Builders of laser-cutting cells need an arm that hangs from their gantry, so that the floor under it stays free for parts and fixtures. We want to supply them with a six-axis robot arm that carries a laser cutting head and the head's supply line. They build it into their own cells, put their own markings on it, connect it to their own control cabinet, and sometimes fit another tool.

It works over the parts, in metal dust, for two shifts. Nothing may drip from it. If the control fails, the arm must not turn past its travel.

We expect to sell 3,000 a year. Arm and line supports should cost us no more than €14,000 to make, without laser head and cabinet.

We have a general machine shop with sheet-metal work, painting and assembly, and regular suppliers of castings, forgings, extrusions, mouldings, gears, rubber, heat treatment, electronics and drives.

| Need | Target or limit |
|---|---|
| Payload, tool included | 20 kg, centred up to 100 mm beyond the tool face and 100 mm off its axis |
| Reach, vertical axis to wrist centre | at least 1,600 mm |
| Turn about the vertical | at least ±150° |
| Speed | 150°/s for the three main axes, 300°/s for the wrist axes, also together |
| Repeatability | ±0.1 mm |
| Nozzle height correction | at least ±10 mm |
| Hanging mass, with mounting plate, tool and line supports | at most 350 kg |
| Gantry pad | 500 x 500 mm |
| Tool face | ISO 9409-1-80-6-M8, clear passage at least 40 mm |
| Laser supply line | conduit, 50 mm across |
| Duty | 4,000 hours a year |
| Protection | IP54 |
| Supply | 200 V three-phase, 1 kW mean |

The designer's answer:

**What hangs from the gantry**

I start with the reach. A 790 mm upper arm, an 835 mm forearm set off by 250 mm at the elbow, and a shoulder 150 mm off the vertical axis give 150 + 790 + √(835² + 250²) = 1,812 mm. The offsets let the arm fold past itself, and the surplus covers work at awkward wrist angles.

The worst static case is the arm stretched out level. With estimated link masses of 35, 30, 16 and 4 kg and the 20 kg payload, the shoulder (J2) holds (35 × 0.40 + 30 × 0.85 + 16 × 1.35 + 4 × 1.66 + 20 × 1.89) × 9.81 = 1,035 N m. A 12 N m motor through 125:1 gives 1,200 N m after losses, and its brake holds 1,500 N m. A spring or gas balancer would relieve the motor, but it adds parts and hanging mass, so I leave it out.

Each kilogram at the elbow costs J2 9.81 × 0.79 = 7.7 N m. So the housings beyond the shoulder are cast in aluminium A356, while base and turret, whose mass the shoulder doesn't lift, are ductile iron. The upper arm carries the elbow, forearm and payload to one side: 70 kg about 170 mm off its middle twists it with 117 N m before any acceleration. An open channel would be soft in twist, so the arm is a closed box with 10 mm walls. Its weakest section is the root at the shoulder, estimated at 41 MPa at peak torque and still to be tested.

At 3,000 a year, sand casting suits the seven structural housings. Their hollows are undercut, so permanent dies would need sand cores as well. Machining from solid would cut most of each block away. The two deep, rounded motor covers are moulded, and the simple guards are bent sheet.

**Drives, and where the money goes**

The three main axes use bought cycloidal reducers, whose own bearings carry the links. At J2's 3,000 N m peak, the turret's reducer (J1) sees about 3,000 + 105 × 9.81 × 0.15 = 3,150 N m of tilt, and perhaps 300 N m more from the acceleration and the turret's own offset, against its 3,920 N m rating. J1 lifts nothing. The stretched arm brings 1,240 J at 195°/s, or 214 kg m², so the 2,400 N m peak reaches full speed in 0.3 s. The elbow (J3) holds about 350 N m and has 480 N m.

For the wrist, three more precision reducers would have less play, but I expect them to break the cost aim. J4, J5 and J6 instead each get the same 500 W motor, a 2:1 spur pair and a bought hypoid set, 36:1 for J4 and J5 and 22:1 for J6. The off-centre payload asks 20 × 9.81 × 0.224 = 44 N m of J4 and J5, and 20 N m of J6; they are rated 70, 70 and 40 N m. A motor on the last axis would be simpler, but it would block the passage through the tool face. So the J5 and J6 motors lie side by side in the forearm, and a shaft through the J5 hub and a pair of mitre gears bring the drive round to a hollow flange.

Cost also settles the spur gears: they are hobbed and case hardened, and their flanks are not ground. J1's pair therefore has 0.2 mm of backlash. That is 0.2 / 84 / 36.75 rad at the joint, or 0.12 mm at full reach when J1 reverses.

**Oil and grease, upside down**

The reducers are greased, with a nipple on one side and a plugged outlet on the other. The hypoid sets need oil. As the arm hangs, J4's spur pair and pinion bearings stand above the oil, so they get a grease room of their own behind a lip seal. J4 drains at its lowest line. It is filled through the same hole with the elbow turned over, which is awkward but saves a separate filler. Lip seals, O-rings and sealed plates keep the lubricant in.

**Getting the leads past the joints**

A harness wound round the outside of the base would need 0.15 m × 5.24 rad = 0.8 m of loose cable for ±150°. I send it through the middle of J1 and J3 instead, which is why those reducers are hollow and driven from the side. It twists between clamps on the axis: 170° over 0.41 m at J1 and 149° over 0.36 m at J3, both under 420° a metre, and I allow 450. Each clamp is shut with its joint at mid-range. J2 keeps a solid reducer with its motor straight on the axis, and the harness passes it in an outside loop. That saves a gear stage but leaves the loop exposed in its sleeve.

The forearm has its own harness, plugged in at the elbow, so wrist leads can be changed alone. Two connectors at the back of the base go to the customer's cabinet. Cells beside them keep the encoder counts.

The 50 mm laser conduit can't follow this way. The J3 pipe has a 40 mm bore, and a larger one would mean a larger elbow. So the conduit hangs from two spring balancers, which slide on 25 mm stainless tubes. The head sits on a bought slide with 30 mm of stroke, on a 24 mm aluminium bracket.

**Stops, assembly and service**

J1, J2 and J3 have sleeved steel stops 1 to 3° beyond their travel. A failed control may keep driving, so the J1 stem is sized for arm and drive together. It stands 69 mm high and overlaps the dog by 20 mm, so it must lean √(69² − 49²) = 49 mm aside, or 0.78 rad, to let go. Over that way, at 168 mm radius, the drive adds 2,400 × 49 / 168 = 700 J to the arm's 1,240 J, which makes 1,940 J. At 422 MPa, midway between the steel's yield and its strength, a 32 mm stem would take only 1,800 J; the 34 mm stem takes 34³ / 6 × 422 × 0.78 / 1,000 = 2,160 J. A stronger stem loads the base more, so its foot is 40 mm thick and sunk 48 mm, which keeps the pressure on the iron at about 240 MPa as the stem begins to yield, and at about 280 MPa when it bends at 422 MPa. The arm runs on while the stem bends. At a lean of 0.635 rad the stem has taken 1,755 J, and the dog has moved 49 × tan 0.635 = 36 mm, over which arm and drive bring 1,240 + 2,400 × 36 / 168 = 1,754 J. So J1 comes to rest 36 / 168 rad or 12° past its stop, at about 183°, where the harness twists by 183 / 0.41 = 446° a metre, just within the 450 I allow. A full-speed run bends a stem, which is then renewed; I prefer that to a cracked casting.

The arm is built standing on its foot: base, turret with its reducer, shoulder drive, upper arm, elbow, forearm and wrist, with elbow and wrist as bench-built units. The stand leaves the foot open from below, as the J1 reducer's screws go in there. Pilots and diamond pins place the links. The harness follows, then grease, oil and covers. Witness marks on all six axes allow re-zeroing. The finished arm is turned over and held to the gantry plate by four M16 screws. A stainless plate on the forearm takes the builder's markings.

**Against the brief**

- Payload: met on static torque. The payload brings 44 N m against 70 at J4 and J5, and 20 against 40 at J6. J5's motor also takes J6's reaction, which makes at most 59 N m together; with the links it makes about 350 against 480 at J3, and 1,035 against 1,200 at J2.
- Reach: met, 1,812 mm against 1,600. Turn: met by the arm itself, ±170° against ±150°; to be tested with the conduit on, which hangs from fixed tubes and has to follow.
- Speed: met by gearing. J2 is the slowest main axis at 175°/s against 150. J4, J5 and J6 reach 360, 360 and 550°/s singly, against 300. The J6 motor must also follow J5, so 300°/s on both asks 600 / 6 × 44 = 4,400 rpm of a 5,000 rpm motor. Both can't run at their top speeds together in the adverse direction.
- Repeatability: to be tested. The 0.12 mm that the spur pair loses when J1 reverses will matter on cutting paths, and the reducer's own lost motion comes on top. Both must be worked out at the nozzle, then taken up by the control or a closer pair.
- Height correction: met, ±15 mm against ±10.
- Mass: met, 298 kg by estimate against 350.
- Gantry pad: met for the arm in size, with a 410 mm plate. Its own fixing to the gantry isn't in the model yet; bolts or a weld must be worked out. The conduit's two tubes are 2.2 m long and need four fixing places of their own on the gantry. These lie outside the 500 mm pad: can the cell builders provide them?
- Tool face: met, with a 50 mm passage against 40; the laser head's adapter covers it while that head is fitted.
- Conduit: 50 mm met, carried outside; how far it follows the arm is to be tested.
- Duty: to be tested. J5's pinion bearings are the weak spot, estimated at 20,000 hours at 44 N m and 15 rpm, but only 5,000 at rated torque: five years, or 15 months. The mean cutting load must be worked out, and larger bearings fitted if it comes near the rating.
- No drips and IP54: to be tested. The large covers are guards, and the protection lies in the seals behind them.
- Supply: 200 V met; 1 kW mean to be tested.
- Travel held if the control fails: missed on the wrist axes, which have no hard stops, and on J1 and J2. On J1 the stem holds by calculation, 2,160 J against 1,940 J, but it bends, and a full-speed run ends at about 183°, 13° past the travel. A wider dog must bring the stops in by that much, which still leaves over ±150°; until then the cell must be kept clear that far. By the same sum J2's 28 mm stem takes 1,460 J, but arm and drive bring 890 + 3,000 × 39 / 170 = 1,580 J, so it must be thicker, and J2's stops must come in by as far as it still bends. J3's has yet to be worked out, and both are to be tested with their drives still pushing. J4, J5 and J6 must get stops; a fixed stop leaves less than a full turn, so their travel of ±200, ±180 and ±450° has to shrink, which costs freedom on long cuts. Where the stops fit, what they must withstand and how much travel they leave has to be worked out: only 13 mm lie open between elbow and forearm at J4, and 1 mm behind the J5 hub and the tool flange. The control must also keep the tool clear of the arm.
- Cost: not costed; quotes must be summed against the €14,000 before release. Unground gear flanks, hypoid wrist drives, one wrist motor size and sand castings serve it.

The model that follows has no wrist stops yet, nor the changed stops of J1 and J2, and the arm can't be released until it has them. Your answer about the gantry holds up only the line supports.

design.py (build123d, millimetres) builds the pieces and their assembly, and ends with product, the parts list, where each made piece names the folder of its shop programs. Its other words: bodies: what moves as one, the first standing still; joins: how the copies of a body hold; joints: a tree, each at 0 in the pose drawn; stops: copies that meet at the end of a range; couples: gears, screws, belts and cables; cables: drawn only; order: each copy with the way it comes from, and how far; show: about six seconds of the product at work; stands: false if it is held, hung or bolted down; mounted: what a wall, door or bench holds; slack: loose by nature, but captive; yearly: how many are made in a year; spec: the ratings, loads, sizes and flows of such a product; drives: what moves each axis; tools: tool points with their payload; unit: two parts of one bought reducer or screw; harnesses: wires and cables with their ends, holds and runs, cut to length; tolerances: datums, sizes and fits that matter, by piece. Part 1 of 5:

FILE: design.py
"""Six-axis hollow-wrist arm of 20 kg payload, hung from a gantry, with a laser cutting head and its process line."""
import math
from contextlib import contextmanager
from functools import cache
from types import SimpleNamespace as Sizes

from build123d import *


# ---------------------------------------------------------------- sizes
# From the turret on, a link's Z runs along J2 toward the motor covers and its X along the link.
# A face is (the way it looks, its level); a spot on it has the two other coordinates, in the order x, y, z.
# Outlines run anticlockwise, as corners (u, v, radius). Turned shapes are steps (diameter, where it ends).
CEILING = 1261
SHOULDER_DROP, SHOULDER_OFFSET, ARM_LENGTH, ELBOW_OFFSET, FOREARM_LENGTH, WRIST_LENGTH = 525, 150, 790, 250, 835, 100
POSE = {"J1": -90, "J2": -57, "J3": -75, "J4": 0, "J5": 48, "J6": 0}
RANGE = {"J1": (-170, 170), "J2": (-100, 160), "J3": (-88, 210), "J4": (-200, 200), "J5": (-180, 180), "J6": (-450, 450)}
DRAFT, MOULD_DRAFT, STOCK, LEAD, COVER_WALL = 1.5, 1, 3, 0.5, 3
EDGE_BREAK = 0.3  # machined edges that a hand can meet are broken by so much; sheet guards are tumbled
FIT, LARGE_FIT, PRELOAD = 0.04, 0.08, 0.15  # play taken off a spigot, and off a large or loose one; how far a bearing ring stands proud of its seat
PITCH = {3: 0.5, 4: 0.7, 5: 0.8, 6: 1, 8: 1.25, 10: 1.5, 12: 1.75, 16: 2}
CLEAR = {3: 3.4, 4: 4.5, 5: 5.5, 6: 6.6, 8: 9, 10: 11, 12: 13.5, 16: 18}
SINK = {4: 8, 5: 10, 6: 11, 8: 15, 10: 18, 12: 20, 16: 34}
CAP_HEAD = {3: (5.5, 2.5), 4: (7, 3), 5: (8.5, 4), 6: (10, 5), 8: (13, 6), 10: (16, 8), 12: (18, 10), 16: (24, 14)}  # ISO 4762: head, key
BUTTON_HEAD = {4: (7.6, 2.2, 2.5), 5: (9.5, 2.75, 3), 6: (10.5, 3.3, 4)}  # ISO 7380: head, height, key
WASHER = {8: (8.4, 16, 1.6), 10: (10.5, 20, 2), 12: (13, 24, 2.5), 16: (17, 30, 3)}  # ISO 7089, 300 HV
CLINCH = {5: (6.4, 8.7, 2), 6: (8.7, 11, 4)}  # self-clinching nuts: shank, body, height
DOWEL_SUNK, SHIM, CORD = 7.5, 0.5, 1.5  # shims are picked from 0.2 to 0.8 to set meshes and preloads; the cord of an O-ring round a spigot
MARK = 3  # two witness holes of this size line up at the zero of each axis after J1, whose mark on the base is a notch

# Servo motors, from the flange face; sockets are (mouth, way out, diameter, plug)
LARGE = dict(square=130, plate=12, body=120, corner=64, pilot=(110, 5), circle=145, m=8, collar=(30, 10), shaft=(24, 46), key=(8, 7, 32), end=8, rotor=70, cap=(76, 35), brake=40, ring=(114, 2.5))
MOTOR = {
    "J1": Sizes(**LARGE, length=205, sockets=[((0, 79, -165), (0, 0, 1), 28, "M23"), ((-32, 72, -165), (0, 0, 1), 15, "M12 8")]),
    "J2": Sizes(**LARGE, length=235, sockets=[((-14, 79, -165), (0, 0, 1), 28, "M23"), ((22, 72, -165), (0, 0, 1), 15, "M12 8")]),
    "J3": Sizes(square=90, plate=8, body=86, corner=44, pilot=(80, 3), circle=100, m=6, collar=(18, 9), shaft=(14, 35), key=(5, 5, 20), end=5, rotor=52, cap=(70, 25), brake=32, ring=(82, 2), length=155,
                sockets=[((5, 57, -80), (1, 0, 0), 21, "M17"), ((-5, 55, -114), (1, 0, 0), 15, "M12 8")]),
    "Wrist": Sizes(square=60, plate=7, body=59, corner=30, pilot=(50, 3), circle=70, m=5, collar=(13, 11), shaft=(9, 30), key=(3, 3, 16), end=3, rotor=34, cap=(58, 20), brake=26, ring=(52, 1.5), length=118,
                   sockets=[((-13, 0, -124), (0, 0, -1), 14, "M12 power 6"), ((13, 0, -124), (0, 0, -1), 14, "M12 8")]),
}
# Cycloidal reducers, from the carrier's face; gap: to the case; bolts are (circle, count, thread)
# Grease comes in on the motor's side, passes the cranks and the discs' room (from that diameter outward), and leaves by an outlet (radius, angle) in the carrier's face
REDUCER = {
    "J1": Sizes(carrier=(180, 77), gap=10, sunk=21, case=[(254, 73), (200, 79)], case_bolts=(230, 18, 10), bolts=(146, 12, 12), rings=[(108, 3), (204, 2.5)], bore=66, shaft=(96, 83), spigot=72, gear_bolts=(84, 6, 5),
                cranks=140, discs=126, outlet=(73, 180)),
    "J2": Sizes(carrier=(160, 104), gap=15, sunk=0, case=[(238, 32), (202, 70), (190, 96)], case_bolts=(222, 24, 8), bolts=(122, 12, 12), rings=[(85, 3), (205, 2.5)], bore=42,
                cranks=90, discs=58, outlet=(35, 180)),
    "J3": Sizes(carrier=(150, 56), gap=10, sunk=9, case=[(222, 34), (176, 56)], case_bolts=(202, 12, 8), bolts=(120, 12, 10), rings=[(88, 3), (180, 2.5)], bore=49, shaft=(76, 66), spigot=54, gear_bolts=(66, 6, 4),
                cranks=116, discs=102, outlet=(67.5, 30)),
}
GREASE = Sizes(room=(28, 32), crank=10, way=7, ring=(8, 1.5))  # the O-ring seals the outlet of a hollow reducer; its discs, pins and cranks are left out
OUTLET_AT = {joint: polar(*r.outlet) for joint, r in REDUCER.items()}
PIPE = {"J1": Sizes(d=60, bore=54, length=119, flange=88, circle=77, seal=(60, 80, 8)), "J3": Sizes(d=45, bore=40, length=100, flange=72, circle=61, seal=(45, 62, 8))}
PIPE_FLANGE = 4
# Spur stages: module, teeth, and the pinion's hub and face, measured from the motor's flange
# Backlash comes off each gear's teeth. They are hardened after hobbing and not ground, so J1 and J3 leave room for 0.25 mm of growth and run-out
SPUR = {"J1": Sizes(m=2, pinion=26, wheel=84, hub=38, face=(41, 59), width=16, washer=(8.4, 30, 4), backlash=0.1),
        "J3": Sizes(m=1.5, pinion=21, wheel=84, hub=25, face=(22, 36), width=12, washer=(5.3, 20, 2.5), backlash=0.09),
        "Wrist": Sizes(m=1, pinion=20, wheel=40, hub=16, face=(18.5, 30.5), width=10, washer=(3.2, 12, 1), backlash=0.04)}
PINION_BEARING, J4_PINION_BEARING, SHAFT_BEARING = (17, 40, 12), (17, 47, 14), (20, 42, 15)  # J4's pinion overhangs a close pair, which is of the heavier series
# Hypoid sets: ring diameters, offset and the side it lies on, the pinion's pitch diameter, lead and bearings, and from the ring's axis to the spur chamber's mouth, the front bearing's shoulder and the pinion's collar
HYPOID = {"J4": Sizes(ratio=36, outer=132, inner=100, offset=32, hand=1, head=19, lead=6.5, bearing=J4_PINION_BEARING, mouth=138, shoulder=78, collar=67),
          "J5": Sizes(ratio=36, outer=112, inner=88, offset=25, hand=1, head=15, lead=5.2, bearing=PINION_BEARING, mouth=194, shoulder=68, collar=64),
          "J6": Sizes(ratio=22, outer=75, inner=56, offset=20, hand=-1, head=13, lead=7, bearing=PINION_BEARING, mouth=194, shoulder=68, collar=64)}
THREAD = Sizes(rise=1.4, room=0.3, flanks=(30, 12), play=0.015)  # a pinion's one tooth: addendum, room at the root, pressure angles, play at each flank
CHAMBER, WHEEL, LOCK_NUT = 32, Sizes(length=22, hub=24, bore=12, key=(4, 4, 16)), Sizes(flats=18, t=6, pitch=1)
# The caps over the pinions' bearings keep a gap to the floor with both bearings 0.25 under width and the seat 0.1 over depth; J4's screws lie at these angles round its pinion
CAP = Sizes(t=7.94, gap=0.8, bore=30, rim=23.5, ear=7.5, reach=30.5, angles=(52, 172, 228, 322), wrist_screws=[(-52, -110), (47, -112), (0, -95), (-5, -131)])
MITRE = Sizes(m=2.5, teeth=34, face=9, backlash=0.02, back=50, wheel_web=42, pinion_web=(40, 46))  # from the apex; lapped to this much off each gear
J4_BEARING, WRIST_BEARING = (80, 120, 16), (70, 100, 13)
SHIM_OUTSIDE, STACK_SHIM = {17: 24, 20: 28, 28: 40, 70: 82, 80: 96}, 28
J4_SEAL, WRIST_SEAL, SLEEVE_SEAL = (90, 110, 8), (75, 90, 8), (55, 63, 5)
PINION_SEAL = (WHEEL.hub, 32, 4)  # J4's spur pair and pinion bearings stand above the oil, and run in grease behind this seal
SEAL_LIP = 10  # a seal is pressed against a lip whose bore is so much smaller

PLATE = Sizes(side=410, t=25.4, corner=10, bevel=0.5, m=16)
BASE = Sizes(side=343, foot=22, holes=290, wide=340, narrow=298, cone=222, neck=264, seat=232, wall=12, roof=206, hole=96, flat=157.5, flat_end=104,
             box=(105, 200), back=-171, meet=113.5, window=(83, 45, 178), blend=8,
             stop_boss=[(-172.2, 45, 12), (-100, 45, 12), (-82, 82, 12), (-126, 118, 20), (-172.2, 118, 12)], outlet=213, earths=[(0, 106), (0, 124)], post=70, stay=138)  # the connector box
PANEL = Sizes(t=4.76, half=100, low=28, high=194, sockets=[(-42, 72), (46, 72)], pitches=(83, 70), cells=(-41, 138), board=(43, 140))
BOARD = Sizes(w=70, h=64, t=1.6, holes=(60, 54), post=12)
SIGNAL_PINS = {"+5V": 4, "GND": 12, **{f"{j}_{line}": column + row for j, column in zip(POSE, (1, 2, 3, 5, 6, 7)) for line, row in (("RD", 0), ("XRD", 8))}, "SCREEN": 8}
HEADERS = {"J2": (("J1", "J2", "J3"), 9), "J3": (("J4", "J5", "J6"), 10)}  # the board's encoder headers: axes, and columns, which differ so that their plugs can't be swapped
ENCODER_PINS = {j: {"+5V": 4 + k, "GND": columns + 4 + k, f"{j}_RD": 1 + k, f"{j}_XRD": columns + 1 + k, "+6V": 7 + k, "SCREEN": columns + 7 + k} for axes, columns in HEADERS.values() for k, j in enumerate(axes)}

J1_AT = (-SHOULDER_OFFSET, 0)
TURRET = Sizes(face=224, under=184, flange=316, edge=13, corner=(-48, 24, 190, 221, 114), barrel=260, seat=-90, room=-17, motor_face=156, motor_angle=100, gear_floor=195, cable_way=64, clip_face=-136.2, clip=(60, -19.5),
               neck=[(-112, 20, 10), (84, 20, 10), (84, 95, 30), (58, 172, 30), (58, 213, 6), (-112, 213, 10)], neck_back=-72, relief=(-46, -5, 135, 153),
               pads=[(-30, 208, 18), (-7, 196, 12), (17, 210, 18)],  # angle, level, depth of thread: the middle one ends 5 mm short of the pinion's room
               rear_pad=-321, rear_hole=(-298, -45), spare_holes=[(-24, -104), (92, 57), (98, 7)], stay=-256.1, eyes=[(181, (-298, 0)), (-121, (60, -42))], nipple=(-135, (8, -42)), loop_clip=(-258, -96), tie=(-237, 45),
               from_below=(2, 3, 8, 9, 10, 11, 12), from_above=(0, 1, 4, 6, 7, 13, 14, 15, 16, 17), lugs=(81, 150), bracket=[(-85, -81), (-30, -81), (20, -81)])
TURRET_COVER = Sizes(rim=78, shoulder=212, top=247, ring=(-98, 25), notch=(-241, -97, 181), bump_end=(174, 212),
                     side=[(-260, -103, 42), (75, -103, 42), (75, -5, 120), (38, 165, 42), (-260, 165, 42)],
                     face=[(-221, -66, 22), (28, -66, 22), (28, -5, 100), (25, 119, 22), (-221, 119, 22)],
                     bump=[(-263, -75, 34), (-216, -138, 26), (-116, -138, 24), (-85, -105, 22), (-20, -90, 30), (-20, -10, 30), (-226, -10, 30)])
ARM = Sizes(hubs={"J2": 280, "J3": 236}, sunk={"J2": 10, "J3": 5}, bosses={"J2": -176, "J3": -164}, hub_near=-117, hub_far=-150, near=-119, parting=-133, wall=10, recess=5, floor=-143,
            rows=[(15, 136, -147), (60, 124, -168), (105, 105, -191), (155, 90, -208), (215, 78, -217), (285, 73, -219), (360, 72, -219), (435, 72, -218), (510, 72, -217),
                  (575, 73, -214), (630, 77, -203), (680, 87, -184), (728, 99, -163), (778, 114, -147)],  # along, half width, far side
            core_holes=(260, 430, 600), core_hole=38, buffer=(170, -12), spare=(180, 49),
            land=(215, 580, 45, -222), clips=(240, 555), earth=(229, -31), stay=-205)
# The stops of J1, J2 and J3 meet 1 to 3 degrees past each end of the range. A run at full speed bends their mild steel stems, which are then renewed.
# Stretched out with 20 kg, J1 brings 1240 J and its drive 700 J more, and its stem takes 2160 J before it would pass the dog; J2 brings 890 J, J3 170 J.
STOP = Sizes(d=48, sunk=55, foot=40, stem=28, length=88, screw=-201)  # J2's, between the turret's lugs
STOP_SLEEVE = (24, 32, 25)
STOP_PIN = Sizes(d=40, stem=34, root=2, press=0.05, length=117, sunk=48, mouth=229, reach=168, angle=150)  # J1's; when its stem yields, the foot bears on the iron base with 240 MPa
DOG = Sizes(w=20, length=46, high=66, floor=181, boss=(155, 222), screw=13, sunk=9)  # on the turret; its screw lies inward of the pin's path
ELBOW_STOP = Sizes(d=40, sunk=46, length=112, root=3, at=(165, -91), boss=70)  # J3's meets the upper arm's flanks; when its stem yields, the foot bears on the casting with 90 MPa

ELBOW = Sizes(barrel=232, seat=-88, deck=-21, parting=-37, gear_floor=-41, motor_angle=97, rear=78, front=214, half=92, facet=37, under=96,
              neck=[(15, -95, 20), (86, -180, 10), (202, -180, 10), (202, -40, 25), (90, 62, 20), (15, 40, 20)], neck_back=-80,
              tower=(100, 194, 95), pinion_x=157, motor_angle_j4=127, chamber=168, bulkhead=130, cavity=146, bearing=187.5, lid_circle=182, bulkhead_circle=157,
              plate_foot=-8, plate_screws=[(107, -1), (187, -1), (187, 87)], dowels=[(107, 19), (187, 72)],
              ears=[(-104, 95), (-45, -101), (60, 100)], clip=(-138, 72), glass=(155, -278), pad=[(127, -226), (127, -272)], rear_pad=-119, stay_angle=212,
              pockets=([(119, 145), (159, 186)], -204, -158, 6), lug=(6, -131), mark_pad=(196, -341), oil_x=146, vent=20, drain=6, oil_depth=38)
ELBOW_COVER = Sizes(top=141, edge=22, ring=(-23, 28), ear=(9, 4), notch=((12, -66), 46, 100), side=[(-96, -92, 32), (-25, -92, 32), (50, -42, 32), (50, 148, 34), (-96, 148, 34)])
SPINDLE = Sizes(tail=120, head=(132, 215, 227), spigot=(76, 4), bolts=(108, 8, 8), gear_bolts=(70, 12, 5), bore=50)
RETAINER = {"J4": Sizes(d=144, bore=108, t=10, bolts=(131, 16, 5), screw=20), "J5": Sizes(d=122, bore=90, t=8, bolts=(110, 12, 4), screw=16)}
MOTOR_PLATE, GEARBOX_LID, GASKET = 9.53, 3.04, 1.5

FOREARM = Sizes(half=73, rim=20, root=(140, 252), screw_face=(126, 249), deep_from=430, far=-150, wall=6, deck=(480, -48, -39), end_wall=606, top=-26, mouth=(64, -127), joint=641, clip=(350, 17), clip_face=-88, deck_clip=(535, -27),
                bolts=[(-60, -36), (60, -36), (-59, -140), (59, -140)], keep=(0, -35), dowels=[(-30, -36), (-43, -142)])
SIDE_PLATE = Sizes(at=(535, -45), size=(100, 46), screws=(86, 32), t=1.52)
HOUSING = Sizes(flange=653, d=150, top=-64, near=-50, parting=-84, bearing=-87, cavity=124, core=(694, 746), lid=6.35, lid_circle=136, ports=100, recess=(660, 750, 36), pinion_z={"J5": -112, "J6": -118}, motor_y=32)
HUB = Sizes(d=138, top=-55, t=8, spigot=(94, 3), boss=(48, -98), gear_bolts=(58, 10, 5), screws=(75, 107, 155, 205, 253, 285), circle=122)
CROSS = Sizes(seats=(-69.5, -85), shoulder=36, collar=28, flange=(56, 6.5), spigot=26, gear_bolts=(42, 6, 5), key=(6, 6, 32), hub=(36, 34))  # J6's shaft through the J5 hub
WRIST = Sizes(disc=-43, sunk=3.5, cap=-29, room=33.5, ring=62, back=37, boss=26, front=72, bearing=56, rib=(35, 51, -24), retainer=(119, 82), lip=80.5, circle=111, pad=29, small_holes=(27, 59))
FLANGE = Sizes(d=100, circle=80, bore=50, back=83, sleeve=(55, 14), gear_bolts=(62, 12, 4))  # ISO 9409-1-80-6-M8

# The tool, from the wrist centre, with X level and Y up
ADAPTER = Sizes(d=112, t=22, recess=4, screws=(-24, 0, 24), dowels=[(-38, 0), (12, 0)])
TOOL = Sizes(t=24, top=-20, edge=250, knee=(232, -178), foot=-212, screws=(-45, -200), holder=183, holder_screws=38, carriage=296, saddle=(352, -128, 92, 44), head=380, tip=-313, stroke=15)
RAIL = Sizes(d=25, wall=2, bush=(28, 20), length=2230, height=90, brackets=1045, pin=100, at=[(-378, -420), (-455, 680)], drop=(530, 330), turn=(55, -60), names=("Front", "Rear"))
CONDUIT = 50


def polar(r, angle, at=(0, 0)):
    return at[0] + r * math.cos(math.radians(angle)), at[1] + r * math.sin(math.radians(angle))


def ring_of(circle, count, start=0, at=(0, 0)):
    return [polar(circle / 2, start + 360 * k / count, at) for k in range(count)]


def pinned(circle, count, _):
    """A bolt circle with two more places, opposite each other, for spring pins."""
    spots = ring_of(circle, count + 2)
    pins = spots[::count // 2 + 1]
    return Sizes(screws=[at for at in spots if at not in pins], pins=pins)


def midway(a, b):
    return (a[0] + b[0]) / 2, (a[1] + b[1]) / 2


def grid(w, h, at=(0, 0)):
    return [(at[0] + i * w / 2, at[1] + j * h / 2) for i, j in ((-1, -1), (1, -1), (1, 1), (-1, 1))]


def tan(angle):
    return math.tan(math.radians(angle))


def centres(stage):
    return SPUR[stage].m * (SPUR[stage].pinion + SPUR[stage].wheel) / 2


J1_MOTOR_AT = polar(centres("J1"), TURRET.motor_angle, J1_AT)
J3_MOTOR_AT = polar(centres("J3"), ELBOW.motor_angle)
J3_AT, J4_AT, J5_AT = (ARM_LENGTH, 0), (-ELBOW_OFFSET, 0), (FOREARM_LENGTH, 0)
TOWER_FACE = HYPOID["J4"].mouth - ELBOW_OFFSET
FOREARM_END = FOREARM.joint - MOTOR_PLATE
PINION_AT = {"J4": (ELBOW.pinion_x, HYPOID["J4"].offset), "J5": (-HYPOID["J5"].offset, HOUSING.pinion_z["J5"]), "J6": (HYPOID["J6"].offset, HOUSING.pinion_z["J6"])}
MOTOR_AT = {"J4": polar(centres("Wrist"), ELBOW.motor_angle_j4, PINION_AT["J4"]),
            **{j: (side * HOUSING.motor_y, PINION_AT[j][1] + math.sqrt(centres("Wrist") ** 2 - (HOUSING.motor_y - HYPOID[j].offset) ** 2)) for j, side in (("J5", -1), ("J6", 1))}}
PANEL_SCREWS = [(y, z) for y in (-92, 92) for z in (42, 108, 174)] + [(0, 36), (0, 186)]
STOP_PIN_AT = polar(STOP_PIN.reach, STOP_PIN.angle)
DOG_AT, DOG_SCREW_AT = (polar(inward - STOP_PIN.reach, STOP_PIN.angle, J1_AT) for inward in (0, DOG.screw))
J1_BOLTS = ring_of(*REDUCER["J1"].case_bolts[:2], at=J1_AT)
WRIST_SCREWS = [polar(HUB.circle / 2, angle) for angle in HUB.screws]
CAP_SCREWS = {"J4": [polar(CAP.reach, angle, PINION_AT["J4"]) for angle in CAP.angles], "Wrist": CAP.wrist_screws}
# One diamond pin on each bolt circle clocks a link to its drive
CLOCK_AT = {**{j: (r.bolts[0] / 2, 0) for j, r in REDUCER.items()}, "J4": (SPINDLE.bolts[0] / 2, 0), "J5": (-HUB.circle / 2, 0)}
FLANGE_PINS = ring_of(FLANGE.gear_bolts[0], 2, 60)

# Bent sheet: a flat base, and flanges on its edges (from, to, legs). A leg is (angle, length, widening at each end), and further corners of its second end if that is shaped.
# Holes are (leg, along the bend, from the bend, diameter); leg 0 is the base.
BEND_R = 3
COVER_BRACKET = Sizes(t=2.28, base=[(-253, -85), (-205, -131), (-125, -131), (-85, -96), (35, -96), (35, -69), (-205, -69), (-222, -50), (-222, 140), (-253, 140)],
                      flanges=[((-253, 140), (-253, -58), [(90 + MOULD_DRAFT, 96, 0, -20, (0, 5), (36, 5), (36, 68), (-20, 68))]), ((-195, -131), (-135, -131), [(90 + MOULD_DRAFT, 96, 0, 0)]), ((-45, -96), (25, -96), [(90 + MOULD_DRAFT, 96, 0, 0)])],
                      holes=[*[(leg, x, 85, CLINCH[5][0]) for leg, x in ((1, 128), (2, 30), (3, 35))], *[(1, 225, y, CLEAR[8]) for y in (15, 55)], *[(0, x, y, CLEAR[6]) for x, y in TURRET.bracket],
                             *[(0, x, y, CLEAR[5]) for x, y in ring_of(11, 2, at=TURRET.tie)]])  # the last two take a cable tie
GUARD = Sizes(t=2.28, level=140, base=[(53, -106), (172, -106), (172, 62), (53, 62)],
              flanges=[((172, -94), (172, 60), [(-90, 140 - ELBOW.deck - 2 * BEND_R - 2.28, -87, 0), (90, 20, 0, 0)]), ((170, 62), (53, 62), [(-90, 130, 0, 0)]),
                       ((104, -106), (168, -106), [(-90, 140 - ELBOW.tower[2] - 2 * BEND_R - 2.28, 0, 0), (90, 36, 0, 0)])],
              holes=[(2, 20, 10, CLEAR[6]), (2, 56, 10, CLEAR[6]), (5, 12, 26, CLEAR[6]), (5, 52, 26, CLEAR[6])])
ROOF = Sizes(half=34.5, angle=53, start=219, end=590, level=72.5)
ROOF_FLAT = ROOF.half - BEND_R * tan(ROOF.angle / 2)
ROOF_SLOPE = (FOREARM.half - ROOF.half) / math.cos(math.radians(ROOF.angle)) - BEND_R * (tan(ROOF.angle / 2) + tan(45 - ROOF.angle / 2))
ROOF_SCREW = ROOF.level - (FOREARM.half - ROOF.half) * tan(ROOF.angle) - BEND_R * tan(45 - ROOF.angle / 2)
FOREARM_COVER = Sizes(t=1.52, base=[(ROOF.start, -ROOF_FLAT), (ROOF.end, -ROOF_FLAT), (ROOF.end, ROOF_FLAT), (ROOF.start, ROOF_FLAT)],
                      flanges=[((ROOF.start, -ROOF_FLAT), (ROOF.end, -ROOF_FLAT), [(-ROOF.angle, ROOF_SLOPE, 12, 0), (ROOF.angle - 90, 29, 0, 0)]),
                               ((ROOF.end, ROOF_FLAT), (ROOF.start, ROOF_FLAT), [(-ROOF.angle, ROOF_SLOPE, 0, 12), (ROOF.angle - 90, 29, 0, 0)])],
                      holes=[(leg, x, ROOF_SCREW, CLEAR[4]) for leg in (2, 4) for x in (50, 333)])
CLIP_BRACKET = Sizes(t=3.04, base=[(6, -20), (34, -20), (34, 20), (6, 20)], flanges=[((6, 20), (6, -20), [(90, 42, 0, 0)])],
                     holes=[(1, 20, 28, CLINCH[6][0]), (0, 23, -11, CLEAR[5]), (0, 23, 11, CLEAR[5])])
# A stay holds a clip on the axis of J1 or J3, far enough from the next one that the harness twists by less than 450 degrees a metre
CLIP_STAY = Sizes(t=3.04, base=[(70, -15), (92, -15), (92, 15), (70, 15)], flanges=[((70, 15), (70, -15), [(45, 90.5, 0, 0), (45, 28, 0, 0)])],
                  holes=[(2, 15, 16, CLINCH[6][0]), (0, 83, -8, CLEAR[5]), (0, 83, 8, CLEAR[5])])
DUCT = Sizes(t=1.9, half=16, high=33, start=275, end=520)
CABLE_COVER = Sizes(t=DUCT.t, base=[(DUCT.start, -DUCT.half), (DUCT.end, -DUCT.half), (DUCT.end, DUCT.half), (DUCT.start, DUCT.half)],
                    flanges=[(a, b, [(-90, DUCT.high - 2 * BEND_R - DUCT.t, 0, 0), (90, 20, 0, 0)]) for a, b in (((DUCT.start, -DUCT.half), (DUCT.end, -DUCT.half)), ((DUCT.end, DUCT.half), (DUCT.start, DUCT.half)))],
                    holes=[(leg, x, 11, CLEAR[5]) for leg in (2, 4) for x in (25, DUCT.end - DUCT.start - 25)])
BUNDLE = {"J1": 22, "J3": 18, "Wrist": 15, "J4": 13}  # the clips' bores
CLIP_REACH, CLIP_RISE = 8.5, 2.8  # from the bore to the screw, and to the seat


# ---------------------------------------------------------------- sketches and bodies
def spot(axis, level, at=(0, 0)):
    return Vector(*{"X": (level, *at), "Y": (at[0], level, at[1]), "Z": (*at, level)}[axis[-1]])


def way_of(name):
    return spot(name, -1 if name[0] == "-" else 1)


def seat(face, at=(0, 0), toward=None):
    """The place at a spot of a face: Z out of the face, X toward another spot."""
    toward = toward or (at[0] + 1, at[1])
    return Location(Plane(spot(*face, at), x_dir=spot(*face, toward) - spot(*face, at), z_dir=way_of(face[0])))


def rounded(corners):
    """The circles (u, v, radius) that round an outline's corners; hollow corners have a negative radius."""
    circles = []
    for before, (u, v, r), after in zip(corners[-1:] + corners, corners, corners[1:] + corners):
        a, b = Vector(u - before[0], v - before[1]).normalized(), Vector(after[0] - u, after[1] - v).normalized()
        r = math.copysign(r, a.cross(b).Z)
        circles.append((u - (a.Y + b.Y) * r / (1 + a.dot(b)), v + (a.X + b.X) * r / (1 + a.dot(b)), r))
    return circles


def mirrored(half):
    return rounded(half + [(-u, v, r) for u, v, r in half[::-1]])


def oblong(u0, u1, v0, v1, r):
    return rounded([(u0, v0, r), (u1, v0, r), (u1, v1, r), (u0, v1, r)])


def disc(d, at=(0, 0)):
    return [(*at, d / 2)]


def arcs_round(circles, inset=0):
    """Start, middle and end of each arc of the outline that runs round the circles like a belt."""
    circles = [(u, v, r - inset) for u, v, r in circles]
    leave = [math.degrees(math.atan2(b[1] - a[1], b[0] - a[0]) - math.acos((a[2] - b[2]) / math.dist(a[:2], b[:2]))) for a, b in zip(circles, circles[1:] + circles)]
    arcs = []
    for (u, v, r), start, end in zip(circles, leave[-1:] + leave, leave):
        turn = (end - start) % 360 if r > 0 else -((start - end) % 360)
        arcs.append([polar(r, start + turn * f, (u, v)) for f in (0, 0.5, 1)])
    return arcs


def section(axis, level, circles, inset=0):
    with BuildSketch({"X": Plane.YZ.offset(level), "Y": Plane.XZ.offset(-level), "Z": Plane.XY.offset(level)}[axis[-1]]) as sketch:
        if len(circles) == 1:
            with Locations(circles[0][:2]):
                Circle(circles[0][2] - inset)
        else:
            arcs = arcs_round(circles, inset)
            with BuildLine():
                for arc, following in zip(arcs, arcs[1:] + arcs):
                    ThreePointArc(*arc)
                    Line(arc[2], following[0])
            make_face()
    return sketch.sketch.face()


def lofted(axis, *rows, edges=()):
    """A body through rows (level, circles, inset); edges: (level, radius) rounds the edges at that level."""
    with BuildPart() as body:
        loft([section(axis, *row) for row in rows], ruled=True)
        for level, r in edges:
            fillet([e for e in body.edges() if all(abs((e @ t).dot(way_of(axis)) - level) < 0.01 for t in (0, 0.3, 1))], r)
    return body.part


def prism(axis, start, end, circles):
    with BuildPart() as body:
        extrude(section(axis, start, circles), abs(end - start), dir=spot(axis, math.copysign(1, end - start)))
    return body.part


def drafted(circles, low, parting, high, edges=(0, 0), inset=0, draft=DRAFT):
    """An outline drawn along Z to both sides of the parting, with draft and rounded ends."""
    return lofted("Z", *[(z, circles, inset + abs(z - parting) * tan(draft)) for z in sorted({low, min(max(parting, low), high), high})], edges=[(z, r) for z, r in zip((low, high), edges) if r])


def half_section(start, steps, side, lead=LEAD):
    """Points (radius, z) along the outside (side 1) or the bore (side -1) of a turned shape, with every outer corner chamfered."""
    points = []
    for k, (d, end) in enumerate(steps):
        for z, other, inward in ((start, k - 1, 1), (end, k + 1, -1)):
            proud = d > 0 and lead > 0 and (not 0 <= other < len(steps) or side * (d - steps[other][0]) > 2 * lead)
            points += [(d / 2 - side * lead, z), (d / 2, z + inward * lead)][::inward] if proud else [(d / 2, z)]
        start = end
    return points


def revolved(points):
    with BuildPart() as body:
        with BuildSketch(Plane.XZ):
            with BuildLine():
                Polyline(*points, close=True)
            make_face()
        revolve(axis=Axis.Z)
    return body.part


def stepped(start, outside, inside=0, lead=LEAD):
    inside = inside if isinstance(inside, list) else [(inside, outside[-1][1])]
    return revolved(half_section(start, outside, 1, lead) + half_section(start, inside, -1, lead)[::-1])


def flank(m, teeth, backlash):
    """Radius and half angle of a 20 degree involute tooth at its foot, middle and tip."""
    pitch = m * teeth / 2
    base = pitch * math.cos(math.radians(20))
    involute = lambda r: math.sqrt((r / base) ** 2 - 1) - math.acos(base / r)
    foot = max(base, pitch - 1.25 * m)
    return [(r, math.degrees((math.pi / 2 - backlash / m) / teeth + involute(pitch) - involute(r))) for r in (foot, (foot + pitch + m) / 2, pitch + m)]


# ---------------------------------------------------------------- features; each works on the open part and notes its sizes for the programs
FEATURES = []


def note(kind, **sizes):
    FEATURES.append(Sizes(kind=kind, **sizes))


def cut(shapes):
    add(shapes, mode=Mode.SUBTRACT)


def turned(start, outside, inside=0, lead=LEAD, root=0):
    """root: the radius in the corner of each shoulder."""
    note("turn", start=start, outside=outside, inside=inside if isinstance(inside, list) else [(inside, outside[-1][1])], lead=lead, root=root)
    shape = stepped(start, outside, inside, lead)
    for _, level in outside[:-1] if root else []:
        shoulder = shape.edges().filter_by(GeomType.CIRCLE).filter_by_position(Axis.Z, level - 0.01, level + 0.01)
        shape = shape.fillet(root, shoulder.sort_by(SortBy.RADIUS)[:1])
    add(shape)


def milled(name, face, circles, height=2 * STOCK + 2):
    """Clears all that stands on a face inside an outline."""
    note("mill", name=name, face=face, circles=circles, height=height)
    cut(prism(face[0], face[1], face[1] + (height if face[0][0] == "+" else -height), circles))


def bored(name, face, d, depth, at=(0, 0), lead=0, fit=True):
    note("bore", name=name, face=face, d=d, depth=depth, at=at, lead=lead, fit=fit)
    mouth = [(d / 2, -lead), (d / 2 + lead, 0)] if lead else [(d / 2, 0)]
    cut(seat(face, at) * revolved([(0, -depth), (d / 2, -depth), *mouth, (0, 0)]))


def back_faced(name, face, d, bore):
    """A seat on the far side of a wall, cut through its bore."""
    note("back face", name=name, face=face, d=d, bore=bore, stock=STOCK)
    cut(seat(face) * stepped(-STOCK - 1, [(d, 0)], lead=0))


def seal_recess(face, spigot, at=(0, 0), gap=0):
    """The step at a bore's mouth in which a flange squeezes an O-ring by 22%."""
    bored("O-ring recess", face, spigot + 2.6 * CORD, 0.78 * CORD - gap, at, fit=False)


def hole_shape(d, depth, above=0, tap=False, through=True):
    points = [(0, above), (d / 2, above), (d / 2, -depth)]
    if tap and not through:
        core, floor = round(d - PITCH[d] + 0.01, 1) / 2, -depth - 2 * PITCH[d]
        return revolved(points + [(core, -depth), (core, floor), (0, floor - core * tan(31))])
    return revolved(points + [(0, -depth if through else -depth - d / 2 * tan(31))])


def drilled(face, spots, d, depth, kind="drill", above=0):
    """kind: drill (through), blind, flat (a counterbore or spot face) or ream."""
    note(kind, face=face, spots=spots, d=d, depth=depth, above=above)
    cut([seat(face, at) * hole_shape(d, depth, above, through=kind != "blind") for at in spots])


def tapped(face, spots, m, depth, through=False):
    note("tap", face=face, spots=spots, d=m, depth=depth, through=through, above=0)
    cut([seat(face, at) * hole_shape(m, depth, 0.5, True, through) for at in spots])


def counterbored(face, spots, m, sunk, depth):
    if sunk:
        drilled(face, spots, SINK[m], sunk, "flat", STOCK)
    drilled(face, spots, CLEAR[m], depth)


def dowelled(face, spots, d, depth):
    """A blind reamed hole over its drilled pilot."""
    note("dowel", face=face, spots=spots, d=d, depth=depth, above=0)
    r = d / 2 - 0.1
    cut([seat(face, at) * revolved([(0, 0), (d / 2, 0), (d / 2, -depth), (r, -depth), (r, -depth - 1), (0, -depth - 1 - r * tan(31))]) for at in spots])


def jig_hole(place, d, depth, tap=False, through=True, ream=False):
    note("jig", place=place, d=d, depth=depth, tap=tap, through=through, ream=ream)
    cut(place * hole_shape(d, depth, 1, tap, through))


def zero_mark(place):
    jig_hole(place, MARK, MARK, through=False)


def main_bearing_seat(face, at, joint, ring, seal):
    """Seats for a crossed roller bearing, which stands proud so that its retainer shuts the split ring, and for the seal beyond it."""
    r, ring_end = RETAINER[joint], face[1] + ring[2] - PRELOAD
    circle, count, m = r.bolts
    bored("bearing seat", face, ring[1], ring_end - face[1], at, lead=1)
    bored("seal seat", (face[0], ring_end), seal[1], seal[2] + 0.5, at, lead=LEAD)
    for hole in ring_of(circle, count, 0, at):
        jig_hole(seat(face, hole), m, r.screw - r.t + m + 1, tap=True, through=False)


def hobbed(stage, teeth, start, end):
    m = stage.m
    note("hob", m=m, teeth=teeth, backlash=stage.backlash, start=start, end=end)
    side, root, step = flank(m, teeth, stage.backlash), m * (teeth / 2 - 1.25), 360 / teeth
    with BuildSketch(Plane.XY.offset(start)) as gap:
        with BuildLine():
            one, other = [polar(r, a) for r, a in side], [polar(r, step - a) for r, a in side]
            ThreePointArc(*one)
            ThreePointArc(*other)
            Polyline(one[2], polar(side[2][0] + m, step / 2), other[2])
            Polyline(one[0], *([polar(root, side[0][1]), polar(root, step - side[0][1])] if side[0][0] > root else []), other[0])
        make_face()
    space = Solid.extrude(gap.sketch.face(), (0, 0, end - start))
    cut([Rot(0, 0, k * step) * space for k in range(teeth)])


def keyway(bore, key, start, end, turns=(0,)):
    """DIN 6885 keyways of a hub, the first toward +X."""
    reach = bore / 2 + {3: 1.4, 4: 1.8, 5: 2.3, 6: 2.8, 8: 3.3}[key[0]]
    note("keyway", w=key[0], reach=reach, start=start, end=end)
    cut([Rot(0, 0, turn) * Solid.make_box(reach, key[0], end - start, Plane((0, -key[0] / 2, start))) for turn in turns])


def key_floor(d, key):
    return d / 2 - {3: 1.8, 4: 2.5, 5: 3, 6: 3.5, 8: 4}[key[0]]


def key_outline(key, middle=0):
    return [(0, middle + side * (key[2] - key[0]) / 2, key[0] / 2) for side in (-1, 1)]


def keyseat(d, key, middle, side="+X"):
    milled("keyseat", (side, way_of(side).X * key_floor(d, key)), key_outline(key, middle), d / 2 - key_floor(d, key) + 0.5)


def legs_of(sheet):
    """Each leg of a bent sheet: where its bend starts, where its flat starts, its width, and its sizes."""
    legs = []
    for a, b, chain in sheet.flanges:
        place, width = Location(Plane(b, x_dir=Vector(a) - Vector(b), z_dir=(0, 0, 1))), math.dist(a, b)
        for angle, length, left, right, *shaped in chain:
            corner = [(width + out, y) for out, y in (*shaped, (right, length))]
            pivot = sheet.t + BEND_R if angle > 0 else -BEND_R
            flat = place * Pos(0, 0, pivot) * Rot(angle, 0, 0) * Pos(0, 0, -pivot)
            legs.append(Sizes(bend=place, flat=flat, pivot=pivot, width=width, angle=angle, corners=[(0, 0), (width, 0), *corner, (-left, length)]))
            place, width = flat * Pos(-left, length), width + left + right
    return legs


def sheet_hole(sheet, k, side=1):
    """The place of a hole, looking out of the sheet's upper (1) or lower (-1) side."""
    leg, x, y, _ = sheet.holes[k]
    return (legs_of(sheet)[leg - 1].flat if leg else Location()) * (Pos(x, y, sheet.t) if side > 0 else Pos(x, y) * Rot(180, 0, 0))


def bent(sheet):
    with BuildPart() as piece:
        with BuildSketch():
            Polygon(*sheet.base, align=None)
        extrude(amount=sheet.t)
        for leg in legs_of(sheet):
            with BuildSketch(Plane(leg.bend * Rot(90, 0, 0))):
                Rectangle(leg.width, sheet.t, align=Align.MIN)
            revolve(axis=Axis((0, 0, leg.pivot), (leg.angle, 0, 0)).located(leg.bend), revolution_arc=abs(leg.angle))
            with BuildSketch(Plane(leg.flat)):
                Polygon(*leg.corners, align=None)
            extrude(amount=sheet.t)
        for k, (*_, d) in enumerate(sheet.holes):
            cut(sheet_hole(sheet, k) * hole_shape(d, sheet.t))
    return piece.part


def flat_spot(place, axis="Z"):
    return tuple(round(v, 2) for v, name in zip(place.position, "XYZ") if name != axis)


def foot_screws(sheet, place):
    return [flat_spot(place * sheet_hole(sheet, k)) for k in (1, 2)]


GUARD_SCREWS, GUARD_STAYS = ([flat_spot(sheet_hole(GUARD, k)) for k in pair] for pair in ((0, 1), (2, 3)))
CLIP_BRACKET_PLACE = Pos(86, -44, ELBOW.deck) * Rot(0, 0, 180)
STAYS = {link: axis * Pos(BUNDLE[joint] / 2 + CLIP_RISE, BUNDLE[joint] / 2 + CLIP_REACH) for link, joint, axis in (
    ("base", "J1", seat(("-Z", BASE.stay))), ("upper arm", "J3", seat(("-Z", ARM.stay), J3_AT, (0, 0))), ("elbow", "J3", seat(("+Z", ELBOW.deck), (0, 0), polar(1, ELBOW.stay_angle))))}
STAY_SCREWS = {link: foot_screws(CLIP_STAY, place) for link, place in STAYS.items()}
CABLE_COVER_PLACE = seat(("-Z", ARM.land[3] - DUCT.high))
CABLE_COVER_SCREWS = [CABLE_COVER_PLACE * sheet_hole(CABLE_COVER, k) for k in range(4)]
ROOF_SCREWS = [flat_spot(Pos(0, 0, ROOF.level) * sheet_hole(FOREARM_COVER, k), "Y") for k in (0, 1)]
BRACKET_STAYS = [sheet_hole(COVER_BRACKET, k, -1) for k in (3, 4)]
TURRET_COVER_SCREWS = [sheet_hole(COVER_BRACKET, k, -1) * Pos(0, 0, COVER_WALL) for k in range(3)]


def on_rim(angle, y, r):
    """A place on the turret's flange, looking outward; the angle counts from Z toward X."""
    return Pos(-SHOULDER_OFFSET, y, 0) * Rot(0, angle, 0) * Pos(0, 0, r)


INLETS = {"J1": on_rim(-140, 204, TURRET.flange / 2), "J2": seat(("-Y", TURRET.nipple[0] - 2), TURRET.nipple[1]), "J3": Rot(0, 0, 135) * seat(("+X", ELBOW.barrel / 2 - 0.5), (0, -56)),
          "J4": seat(("-X", ELBOW.tower[0] - 1.5), (TOWER_FACE - 21, 24))}
OUTLETS = {"J1": seat(("-X", -BASE.narrow / 2 - 1), (0, BASE.outlet)), "J2": seat(("-Z", ARM.bosses["J2"]), OUTLET_AT["J2"]), "J3": Pos(*J3_AT) * seat(("-Z", ARM.bosses["J3"]), OUTLET_AT["J3"]),
           "J4": seat(("+X", ELBOW.tower[1] + 0.5), (TOWER_FACE - 12, 54))}
SIDE_PLATE_PLACE = Pos(0, FOREARM.half) * Rot(-DRAFT, 0, 0) * seat(("+Y", 0), SIDE_PLATE.at)
WRIST_PAD_SCREWS = [(side * 10, WRIST.ring - 10) for side in (-1, 1)]


# ---------------------------------------------------------------- base
def base_skin():
    b = BASE
    with BuildPart() as skin:
        add(prism("Z", -STOCK, b.foot, disc(2 * b.side)))
        add(lofted("Z", (b.foot - 5, disc(b.wide)), (b.cone, disc(b.narrow)), edges=[(b.cone, 4)]))
        fillet(skin.edges().filter_by_position(Axis.Z, b.foot - 0.01, b.foot + 0.01).sort_by(SortBy.LENGTH)[0], b.blend)
        add(drafted(oblong(-b.side / 2 - 2, b.side / 2, -b.side / 2, b.side / 2, 14), -STOCK, -STOCK, b.seat), mode=Mode.INTERSECT)
        add(drafted(disc(b.neck), b.cone, b.cone, b.seat + STOCK))
        add(drafted(oblong(b.back - 5.8, -60, -b.box[0] - 4, b.box[0] + 4, 12), -STOCK, -STOCK, b.box[1], (0, 4), draft=1.1))
        add(drafted(rounded(b.stop_boss), -STOCK, STOP_PIN.mouth + 2, STOP_PIN.mouth + 2, draft=-1.1))
        with BuildSketch(Plane.YZ.offset(b.neck / 2 + 6)):  # zero mark
            Polygon((0, b.cone - 13), (13, b.cone + 1), (-13, b.cone + 1), align=None)
        extrude(amount=20, mode=Mode.SUBTRACT)
    return skin.part


def base_room():
    b = BASE
    with BuildPart() as room:
        add(lofted("Z", (-STOCK, disc(b.wide - 4 * b.wall)), (b.flat_end, disc(b.wide - 4 * b.wall - 3)), (b.roof, disc(b.narrow - 2 * b.wall + 3)), edges=[(b.roof, 10)]))
        (x, y), (_, other) = STAY_SCREWS["base"]
        for level, outline in ((b.post, [(*b.earths[0], 10), (0, b.narrow / 2, 8)]), (b.stay, [(x, other, 10), (b.narrow / 2, (y + other) / 2, 6), (x, y, 10)])):  # ribs for the earth screws and the stay
            cut(drafted(outline, level - STOCK, level - STOCK, b.roof + 1, draft=-DRAFT))
        cut(drafted([(-b.narrow / 2, 0, 8), (*OUTLET_AT["J1"], 8)], b.roof - 6, b.roof - 6, b.roof + 1, (4, 0), draft=-DRAFT))  # bead under the grease outlet
        add(prism("Z", b.roof, b.seat + STOCK, disc(b.hole)))
        add(prism("X", b.back - 8, -100, PANEL_WINDOW))
    return room.part


@cache
def make_base():
    b, r = BASE, REDUCER["J1"]
    with BuildPart() as base:
        add(base_skin())
        cut(base_room())
        milled("foot", ("-Z", 0), oblong(-195, 190, -190, 190, 26))
        for level, spots, m in ((b.post, b.earths, 4), (b.stay, STAY_SCREWS["base"], 5)):
            drilled(("-Z", level - STOCK), [midway(*spots)], 44, STOCK, "flat", 1)
            tapped(("-Z", level), spots, m, 11)
        drilled(("-Z", b.roof), ring_of(*r.bolts[:2], 15), SINK[12], 2, "flat", 1)
        milled("reducer face", ("+Z", b.seat), disc(b.neck + 6), 10)
        bored("reducer seat", ("+Z", b.seat), r.carrier[0], 4, lead=LEAD)
        drilled(("+Z", b.seat - 4), ring_of(*r.bolts[:2], 15), CLEAR[12], 21)
        dowelled(("+Z", b.seat - 4), [CLOCK_AT["J1"]], 8, 8)
        drilled(("+Z", b.seat - 4), [OUTLET_AT["J1"]], GREASE.way, b.seat - b.outlet, "blind")
        port(OUTLETS["J1"], b.narrow / 2 - r.outlet[0] + 3)
        drilled(("+Z", STOP_PIN.mouth + 2), [STOP_PIN_AT], STOP_PIN.d + 6, 2, "flat", 1)
        bored("stop pin seat", ("+Z", STOP_PIN.mouth), STOP_PIN.d, STOP_PIN.sunk, STOP_PIN_AT, lead=1)
        drilled(("-Z", 0), grid(b.holes, b.holes), CLEAR[16], b.foot)
        drilled(("+Z", b.foot), grid(b.holes, b.holes), SINK[16], 2, "flat", 1)
        milled("locating face", ("-Z", b.flat_end), oblong(b.flat, b.flat + 21, -80, 80, 10), b.flat_end)
        for side, level, height, half in (("+Z", b.meet - 0.5, STOP_PIN.mouth + 3 - b.meet, 140), ("-Z", b.meet + 0.5, b.meet + 0.5, 185)):
            milled("panel face", (side, level), oblong(b.back - 21, b.back, -half, half, 10), height)
        tapped(("-X", b.back), PANEL_SCREWS, 5, 11)
    return base.part


@cache
def make_stop_pin():
    s = STOP_PIN
    with BuildPart() as pin:
        turned(0, [(s.d + s.press, s.sunk), (s.stem, s.length - STOP_SLEEVE[2] - s.root), (STOP_SLEEVE[0], s.length)], root=s.root)
    return pin.part


@cache
def make_gantry_plate():
    with BuildPart() as plate:
        with BuildSketch():
            RectangleRounded(PLATE.side, PLATE.side, PLATE.corner)
        extrude(amount=PLATE.t)
        note("blank", face=plate.faces().sort_by(Axis.Z)[0], t=PLATE.t)
        chamfer(plate.edges().filter_by(Plane.XY), PLATE.bevel)
        countersink = PLATE.m / 2 + PLATE.bevel
        for at in grid(BASE.holes, BASE.holes):
            jig_hole(Pos(*at, PLATE.t), PLATE.m, PLATE.t, tap=True)
            cut(Pos(*at, PLATE.t) * revolved([(0, 0), (countersink, 0), (0, -countersink)]))
    return plate.part


@cache
def make_connector_plate():
    p = PANEL
    with BuildPart() as plate:
        with BuildSketch():
            with Locations((0, (p.low + p.high) / 2)):
                RectangleRounded(2 * p.half, p.high - p.low, 8)
            for at, pitch in zip(p.sockets, p.pitches):  # bulkhead housings of sizes 10B and 6B
                with Locations(at):
                    RectangleRounded(pitch - 18, 35, 3, mode=Mode.SUBTRACT)
            with Locations(p.cells):
                RectangleRounded(73, 73, 18, mode=Mode.SUBTRACT)
            with Locations(PANEL_SCREWS):
                Circle(CLEAR[5] / 2, mode=Mode.SUBTRACT)
        extrude(amount=p.t)
        note("blank", face=plate.faces().sort_by(Axis.Z)[0], t=p.t)
        for m, spots in ((4, SOCKET_SCREWS + CELL_SCREWS + [EARTH_AT]), (3, grid(*BOARD.holes, p.board))):
            for at in spots:
                jig_hole(Pos(*at, p.t), m, p.t, tap=True)
    return plate.part


PANEL_OUTLINE, PANEL_WINDOW = oblong(-PANEL.half, PANEL.half, PANEL.low, PANEL.high, 8), oblong(-BASE.window[0], *BASE.window, 8)


@cache
def make_panel_gasket():
    with BuildPart() as gasket:
        add(lid(PANEL_OUTLINE, GASKET, [(CLEAR[5], PANEL_SCREWS)]))
        cut(prism("Z", 0, GASKET, PANEL_WINDOW))
    return gasket.part


SOCKET_SCREWS = [at for middle, pitch in zip(PANEL.sockets, PANEL.pitches) for at in grid(pitch, 32, middle)]
CELL_SCREWS, EARTH_AT, EARTH_WASHER = grid(71, 71, PANEL.cells), (20, 98), (4.3, 8, 0.5)


@cache
def make_encoder_board():
    with BuildPart() as board:
        with BuildSketch():
            Rectangle(BOARD.w, BOARD.h)
            with Locations(grid(*BOARD.holes)):
                Circle(1.6, mode=Mode.SUBTRACT)
        extrude(amount=BOARD.t)
    return board.part


# ---------------------------------------------------------------- turret
def stop_lug(angle, low=-106, high=TURRET.neck_back + 8):
    with BuildPart() as lug:
        add(drafted([(*polar(120, angle), 24), (*polar(176, angle), 17)], low, 0, high))
    return lug.part

def turret_skin():
    t, (mx, mz) = TURRET, J1_MOTOR_AT
    with BuildPart() as skin:
        add(lofted("Y", (t.under - 5, disc(t.flange, J1_AT)), (t.face + 7, disc(t.flange, J1_AT)), edges=[(t.under - 5, t.edge)]))
        add(drafted(oblong(-330, 30, t.under - 3.5, t.face + 5.8, 6), -170, 0, 170, draft=1.1), mode=Mode.INTERSECT)
        add(drafted(disc(t.barrel + 4), t.seat - STOCK, 0, STOCK))
        add(drafted(rounded(t.neck), t.neck_back, 0, STOCK, (3, 0)))
        add([stop_lug(angle) for angle in t.lugs])
        add(drafted(oblong(*t.corner[:4], 9), 0, 0, t.corner[4], (0, 4)))  # the flange's square corner
        add(drafted(oblong(mx - 70, mx + 70, t.motor_face - 7, t.under + 8, 7), 0, 0, mz + 67))  # pad of the J1 motor
        add(drafted(oblong(t.stay, mx - 55, t.motor_face + 1, t.under + 8, 3), 0, 0, 71, draft=1.1))  # boss for the cover bracket
        add(drafted(oblong(t.rear_pad, -280, t.eyes[0][0] - STOCK, 211, 4), -24, 0, 24))
        add(drafted(oblong(t.rear_pad + 9, -280, t.under - 6, 210, 4), t.rear_hole[1] - 13, 0, 0))
        add(drafted(oblong(J1_AT[0] - 42, mx + 70, t.motor_face - 7, t.under + 8, 7), -41, 0, 0))  # boss round the cable way
        add(drafted(oblong(DOG_AT[0] - 38, DOG_AT[0] + 38, *DOG.boss, 8), -112, 0, 0))  # boss of the stop dog
        cut(drafted(oblong(*t.relief, 7), t.neck_back, t.neck_back, t.neck_back + 14, (0, 4), draft=5))  # thins the neck beside that boss
        add(drafted(oblong(t.clip_face - STOCK, -100, t.clip[0] - 11, t.clip[0] + 11, 4), -38, 0, 0))
        add(drafted(oblong(t.loop_clip[0] - 13, t.loop_clip[0] + 13, t.under - 9, t.under + 12, 5), t.loop_clip[1] - 12, 0, 0))
        for level, (x, z) in (t.eyes[1], t.nipple):
            add(drafted(oblong(x - 15, x + 15, level - STOCK, -95, 5), z - 16, 0, STOCK))
        for angle, y, _ in t.pads:
            add(rim_pad(angle, y))
    return skin.part


def rim_pad(angle, y):
    place = on_rim(angle, y, TURRET.flange / 2 + 5)
    with BuildPart() as pad:
        add(drafted(oblong(place.position.X - 14, place.position.X + 14, y - 13, y + 13, 4), 110, 110, 175))
        split(bisect_by=Plane(place), keep=Keep.BOTTOM)
    return pad.part


def turret_rooms():
    t = TURRET
    with BuildPart() as shoulder:
        add(stepped(t.seat - STOCK, [(REDUCER["J2"].case[1][0] - 2 * STOCK, t.room - STOCK), (LARGE["pilot"][0] - 2 * STOCK, STOCK)], lead=0))
    with BuildPart() as swivel:
        with Locations(seat(("+Y", 0), J1_AT)):
            add(stepped(t.gear_floor + STOCK, [(174, t.face + STOCK + 8)], lead=0))
    return [shoulder.part, swivel.part]


def motor_screws(size, at=(0, 0)):
    return ring_of(MOTOR[size].circle, 4, 45, at)


@cache
def make_turret():
    t, j1, j2, seal = TURRET, REDUCER["J1"], REDUCER["J2"], PIPE["J1"].seal
    with BuildPart() as turret:
        add(turret_skin())
        cut(turret_rooms())
        milled("J2 motor face", ("+Z", 0), rounded([(-140, -150, 26), (145, -150, 26), (145, 100, 26), (-140, 100, 26)]), STOCK + 1)
        bored("J2 motor pilot", ("+Z", 0), LARGE["pilot"][0], 1 + STOCK - t.room, lead=LEAD)
        tapped(("+Z", 0), motor_screws("J2"), 8, 10)
        tapped(("+Z", 0), t.bracket + t.spare_holes, 6, 12)
        milled("J2 reducer face", ("-Z", t.seat), disc(t.barrel + 6), 18)
        bored("J2 reducer seat", ("-Z", t.seat), j2.case[1][0], 40, lead=1)
        milled("J2 room floor", ("-Z", t.room), disc(j2.carrier[0] + 10), STOCK + 1)
        tapped(("-Z", t.seat), ring_of(*j2.case_bolts[:2]), 8, 16)
        milled("J1 reducer face", ("+Y", t.face), disc(t.flange + 16, J1_AT), 12)
        bored("J1 reducer seat", ("+Y", t.face), j1.case[1][0], 7, J1_AT, lead=LEAD)
        bored("centre gear room", ("+Y", t.face - 7), 180, t.face - 7 - t.gear_floor, J1_AT, fit=False)
        bored("pipe seal seat", ("+Y", t.gear_floor), seal[1], seal[2] + 0.5, J1_AT, lead=LEAD)
        bored("cable way", ("+Y", t.gear_floor - seal[2] - 0.5), t.cable_way, 40, J1_AT, fit=False)
        milled("dog pocket", ("+Y", DOG.floor), dog_outline(STOP_PIN.angle, DOG_AT), t.face - DOG.floor)
        tapped(("+Y", DOG.floor), [DOG_SCREW_AT], 8, 16)
        tapped(("+Y", t.face), [J1_BOLTS[k] for k in t.from_above], 10, 21)
        drilled(("+Y", t.face), [J1_BOLTS[k] for k in t.from_below], CLEAR[10], 32)
        milled("J1 motor face", ("-Y", t.motor_face), oblong(-250, -88, 36, 190, 10), 9)
        bored("J1 motor pilot", ("-Y", t.motor_face), LARGE["pilot"][0], 6, J1_MOTOR_AT, lead=LEAD)
        bored("J1 pinion room", ("-Y", t.motor_face + 6), 60, 55, J1_MOTOR_AT, fit=False)
        tapped(("-Y", t.motor_face), motor_screws("J1", J1_MOTOR_AT), 8, 16)
        drilled(("-Y", t.under), [J1_BOLTS[k] for k in t.from_below], SINK[10], 12, "flat", t.under - t.motor_face)
        for level, at in t.eyes:
            drilled(("-Y", level - STOCK), [at], 28, STOCK, "flat", 1)
            tapped(("-Y", level), [at], 10, 20)
        drilled(("-Y", t.under - 8), [t.loop_clip], 44, 4, "flat", 2)
        tapped(("-Y", t.under - 4), [t.loop_clip], 6, 13)
        drilled(("-X", t.clip_face - STOCK), [(t.clip[0], t.clip[1] + 7)], 36, STOCK, "flat", 1)
        tapped(("-X", t.clip_face), [t.clip], 6, 13)
        for angle, y, depth in t.pads:
            jig_hole(on_rim(angle, y, t.flange / 2 + 5), 12, depth, tap=True, through=False)
        for place in BRACKET_STAYS:
            jig_hole(place * Pos(0, 0, -COVER_BRACKET.t), 8, 16, tap=True, through=False)
        port(INLETS["J1"], 69.6, 6)
        port(INLETS["J2"], 45, 6)
        jig_hole(seat(("-Y", t.under - 5), t.rear_hole), 6, 12, tap=True, through=False)
        zero_mark(seat(("+Y", t.face), polar(BASE.narrow / 2, 0, J1_AT)))
        zero_mark(seat(("+X", t.barrel / 2), (0, t.seat + 8)))
    return turret.part


def dog_outline(angle=0, at=(0, 0), play=0):
    return [(*polar(side * (DOG.length - DOG.w) / 2, angle, at), (DOG.w - play) / 2) for side in (-1, 1)]


@cache
def make_stop_dog():
    with BuildPart() as dog:
        outline = dog_outline(play=LARGE_FIT)
        note("profile", circles=outline, low=0, high=DOG.high)
        add(prism("Z", 0, DOG.high, outline))
        counterbored(("+Z", DOG.high), [(DOG.screw, 0)], 8, DOG.sunk, DOG.high)
    return dog.part


def port(place, depth, m=8, thread=11):
    """A way for oil or grease, tapped M6 for a nipple or M8 x 1 for a DIN 906 plug."""
    note("port", place=place, depth=depth, m=m, thread=thread)
    core = (m - 1) / 2
    cut(place * revolved([(0, 1), (m / 2, 1), (m / 2, -thread), (core, -thread), (core, core * tan(31) - depth), (0, -depth)]))


def moulded_ring(at, level):
    return Pos(*at, level) * revolved([(9, 0), (10.5, 0), (10.1, 0.4), (9.4, 0.4)])


def turret_cover_bump(wall):
    """The bulge over the J1 motor's end; its slope runs on into the cover's bevel."""
    c = TURRET_COVER
    slope = Plane((*c.bump[2][:2], c.bump_end[0]), z_dir=(-0.03, -1, 1)).offset(-wall)
    with BuildPart() as bump:
        add(drafted(rounded(c.bump), c.rim, c.rim, 2 * c.bump_end[0], inset=wall, draft=MOULD_DRAFT))
        split(bisect_by=slope, keep=Keep.BOTTOM)
        fillet(bump.faces().sort_by(Axis.Z)[-1].edges(), 10 - wall)
        split(bisect_by=Plane.XY.offset(c.bump_end[1] - wall), keep=Keep.BOTTOM)
    return bump.part


def turret_cover_body(wall=0):
    c = TURRET_COVER
    lean = lambda z: wall + (z - c.rim) * tan(MOULD_DRAFT)
    shoulder, top = c.shoulder - 0.4 * wall, c.top - wall
    with BuildPart() as body:
        add(lofted("Z", (c.rim, rounded(c.side), wall), (shoulder, rounded(c.side), lean(shoulder)), (top, rounded(c.face), 0.4 * wall), edges=[(shoulder, 16 - wall), (top, 12 - wall)]))
        add(turret_cover_bump(wall))
        if not wall:  # the face lies a little below its rim
            cut(drafted(rounded(c.face), top - 0.6, top, top, inset=7, draft=60))
            add(moulded_ring(c.ring, top - 0.6))
    return body.part
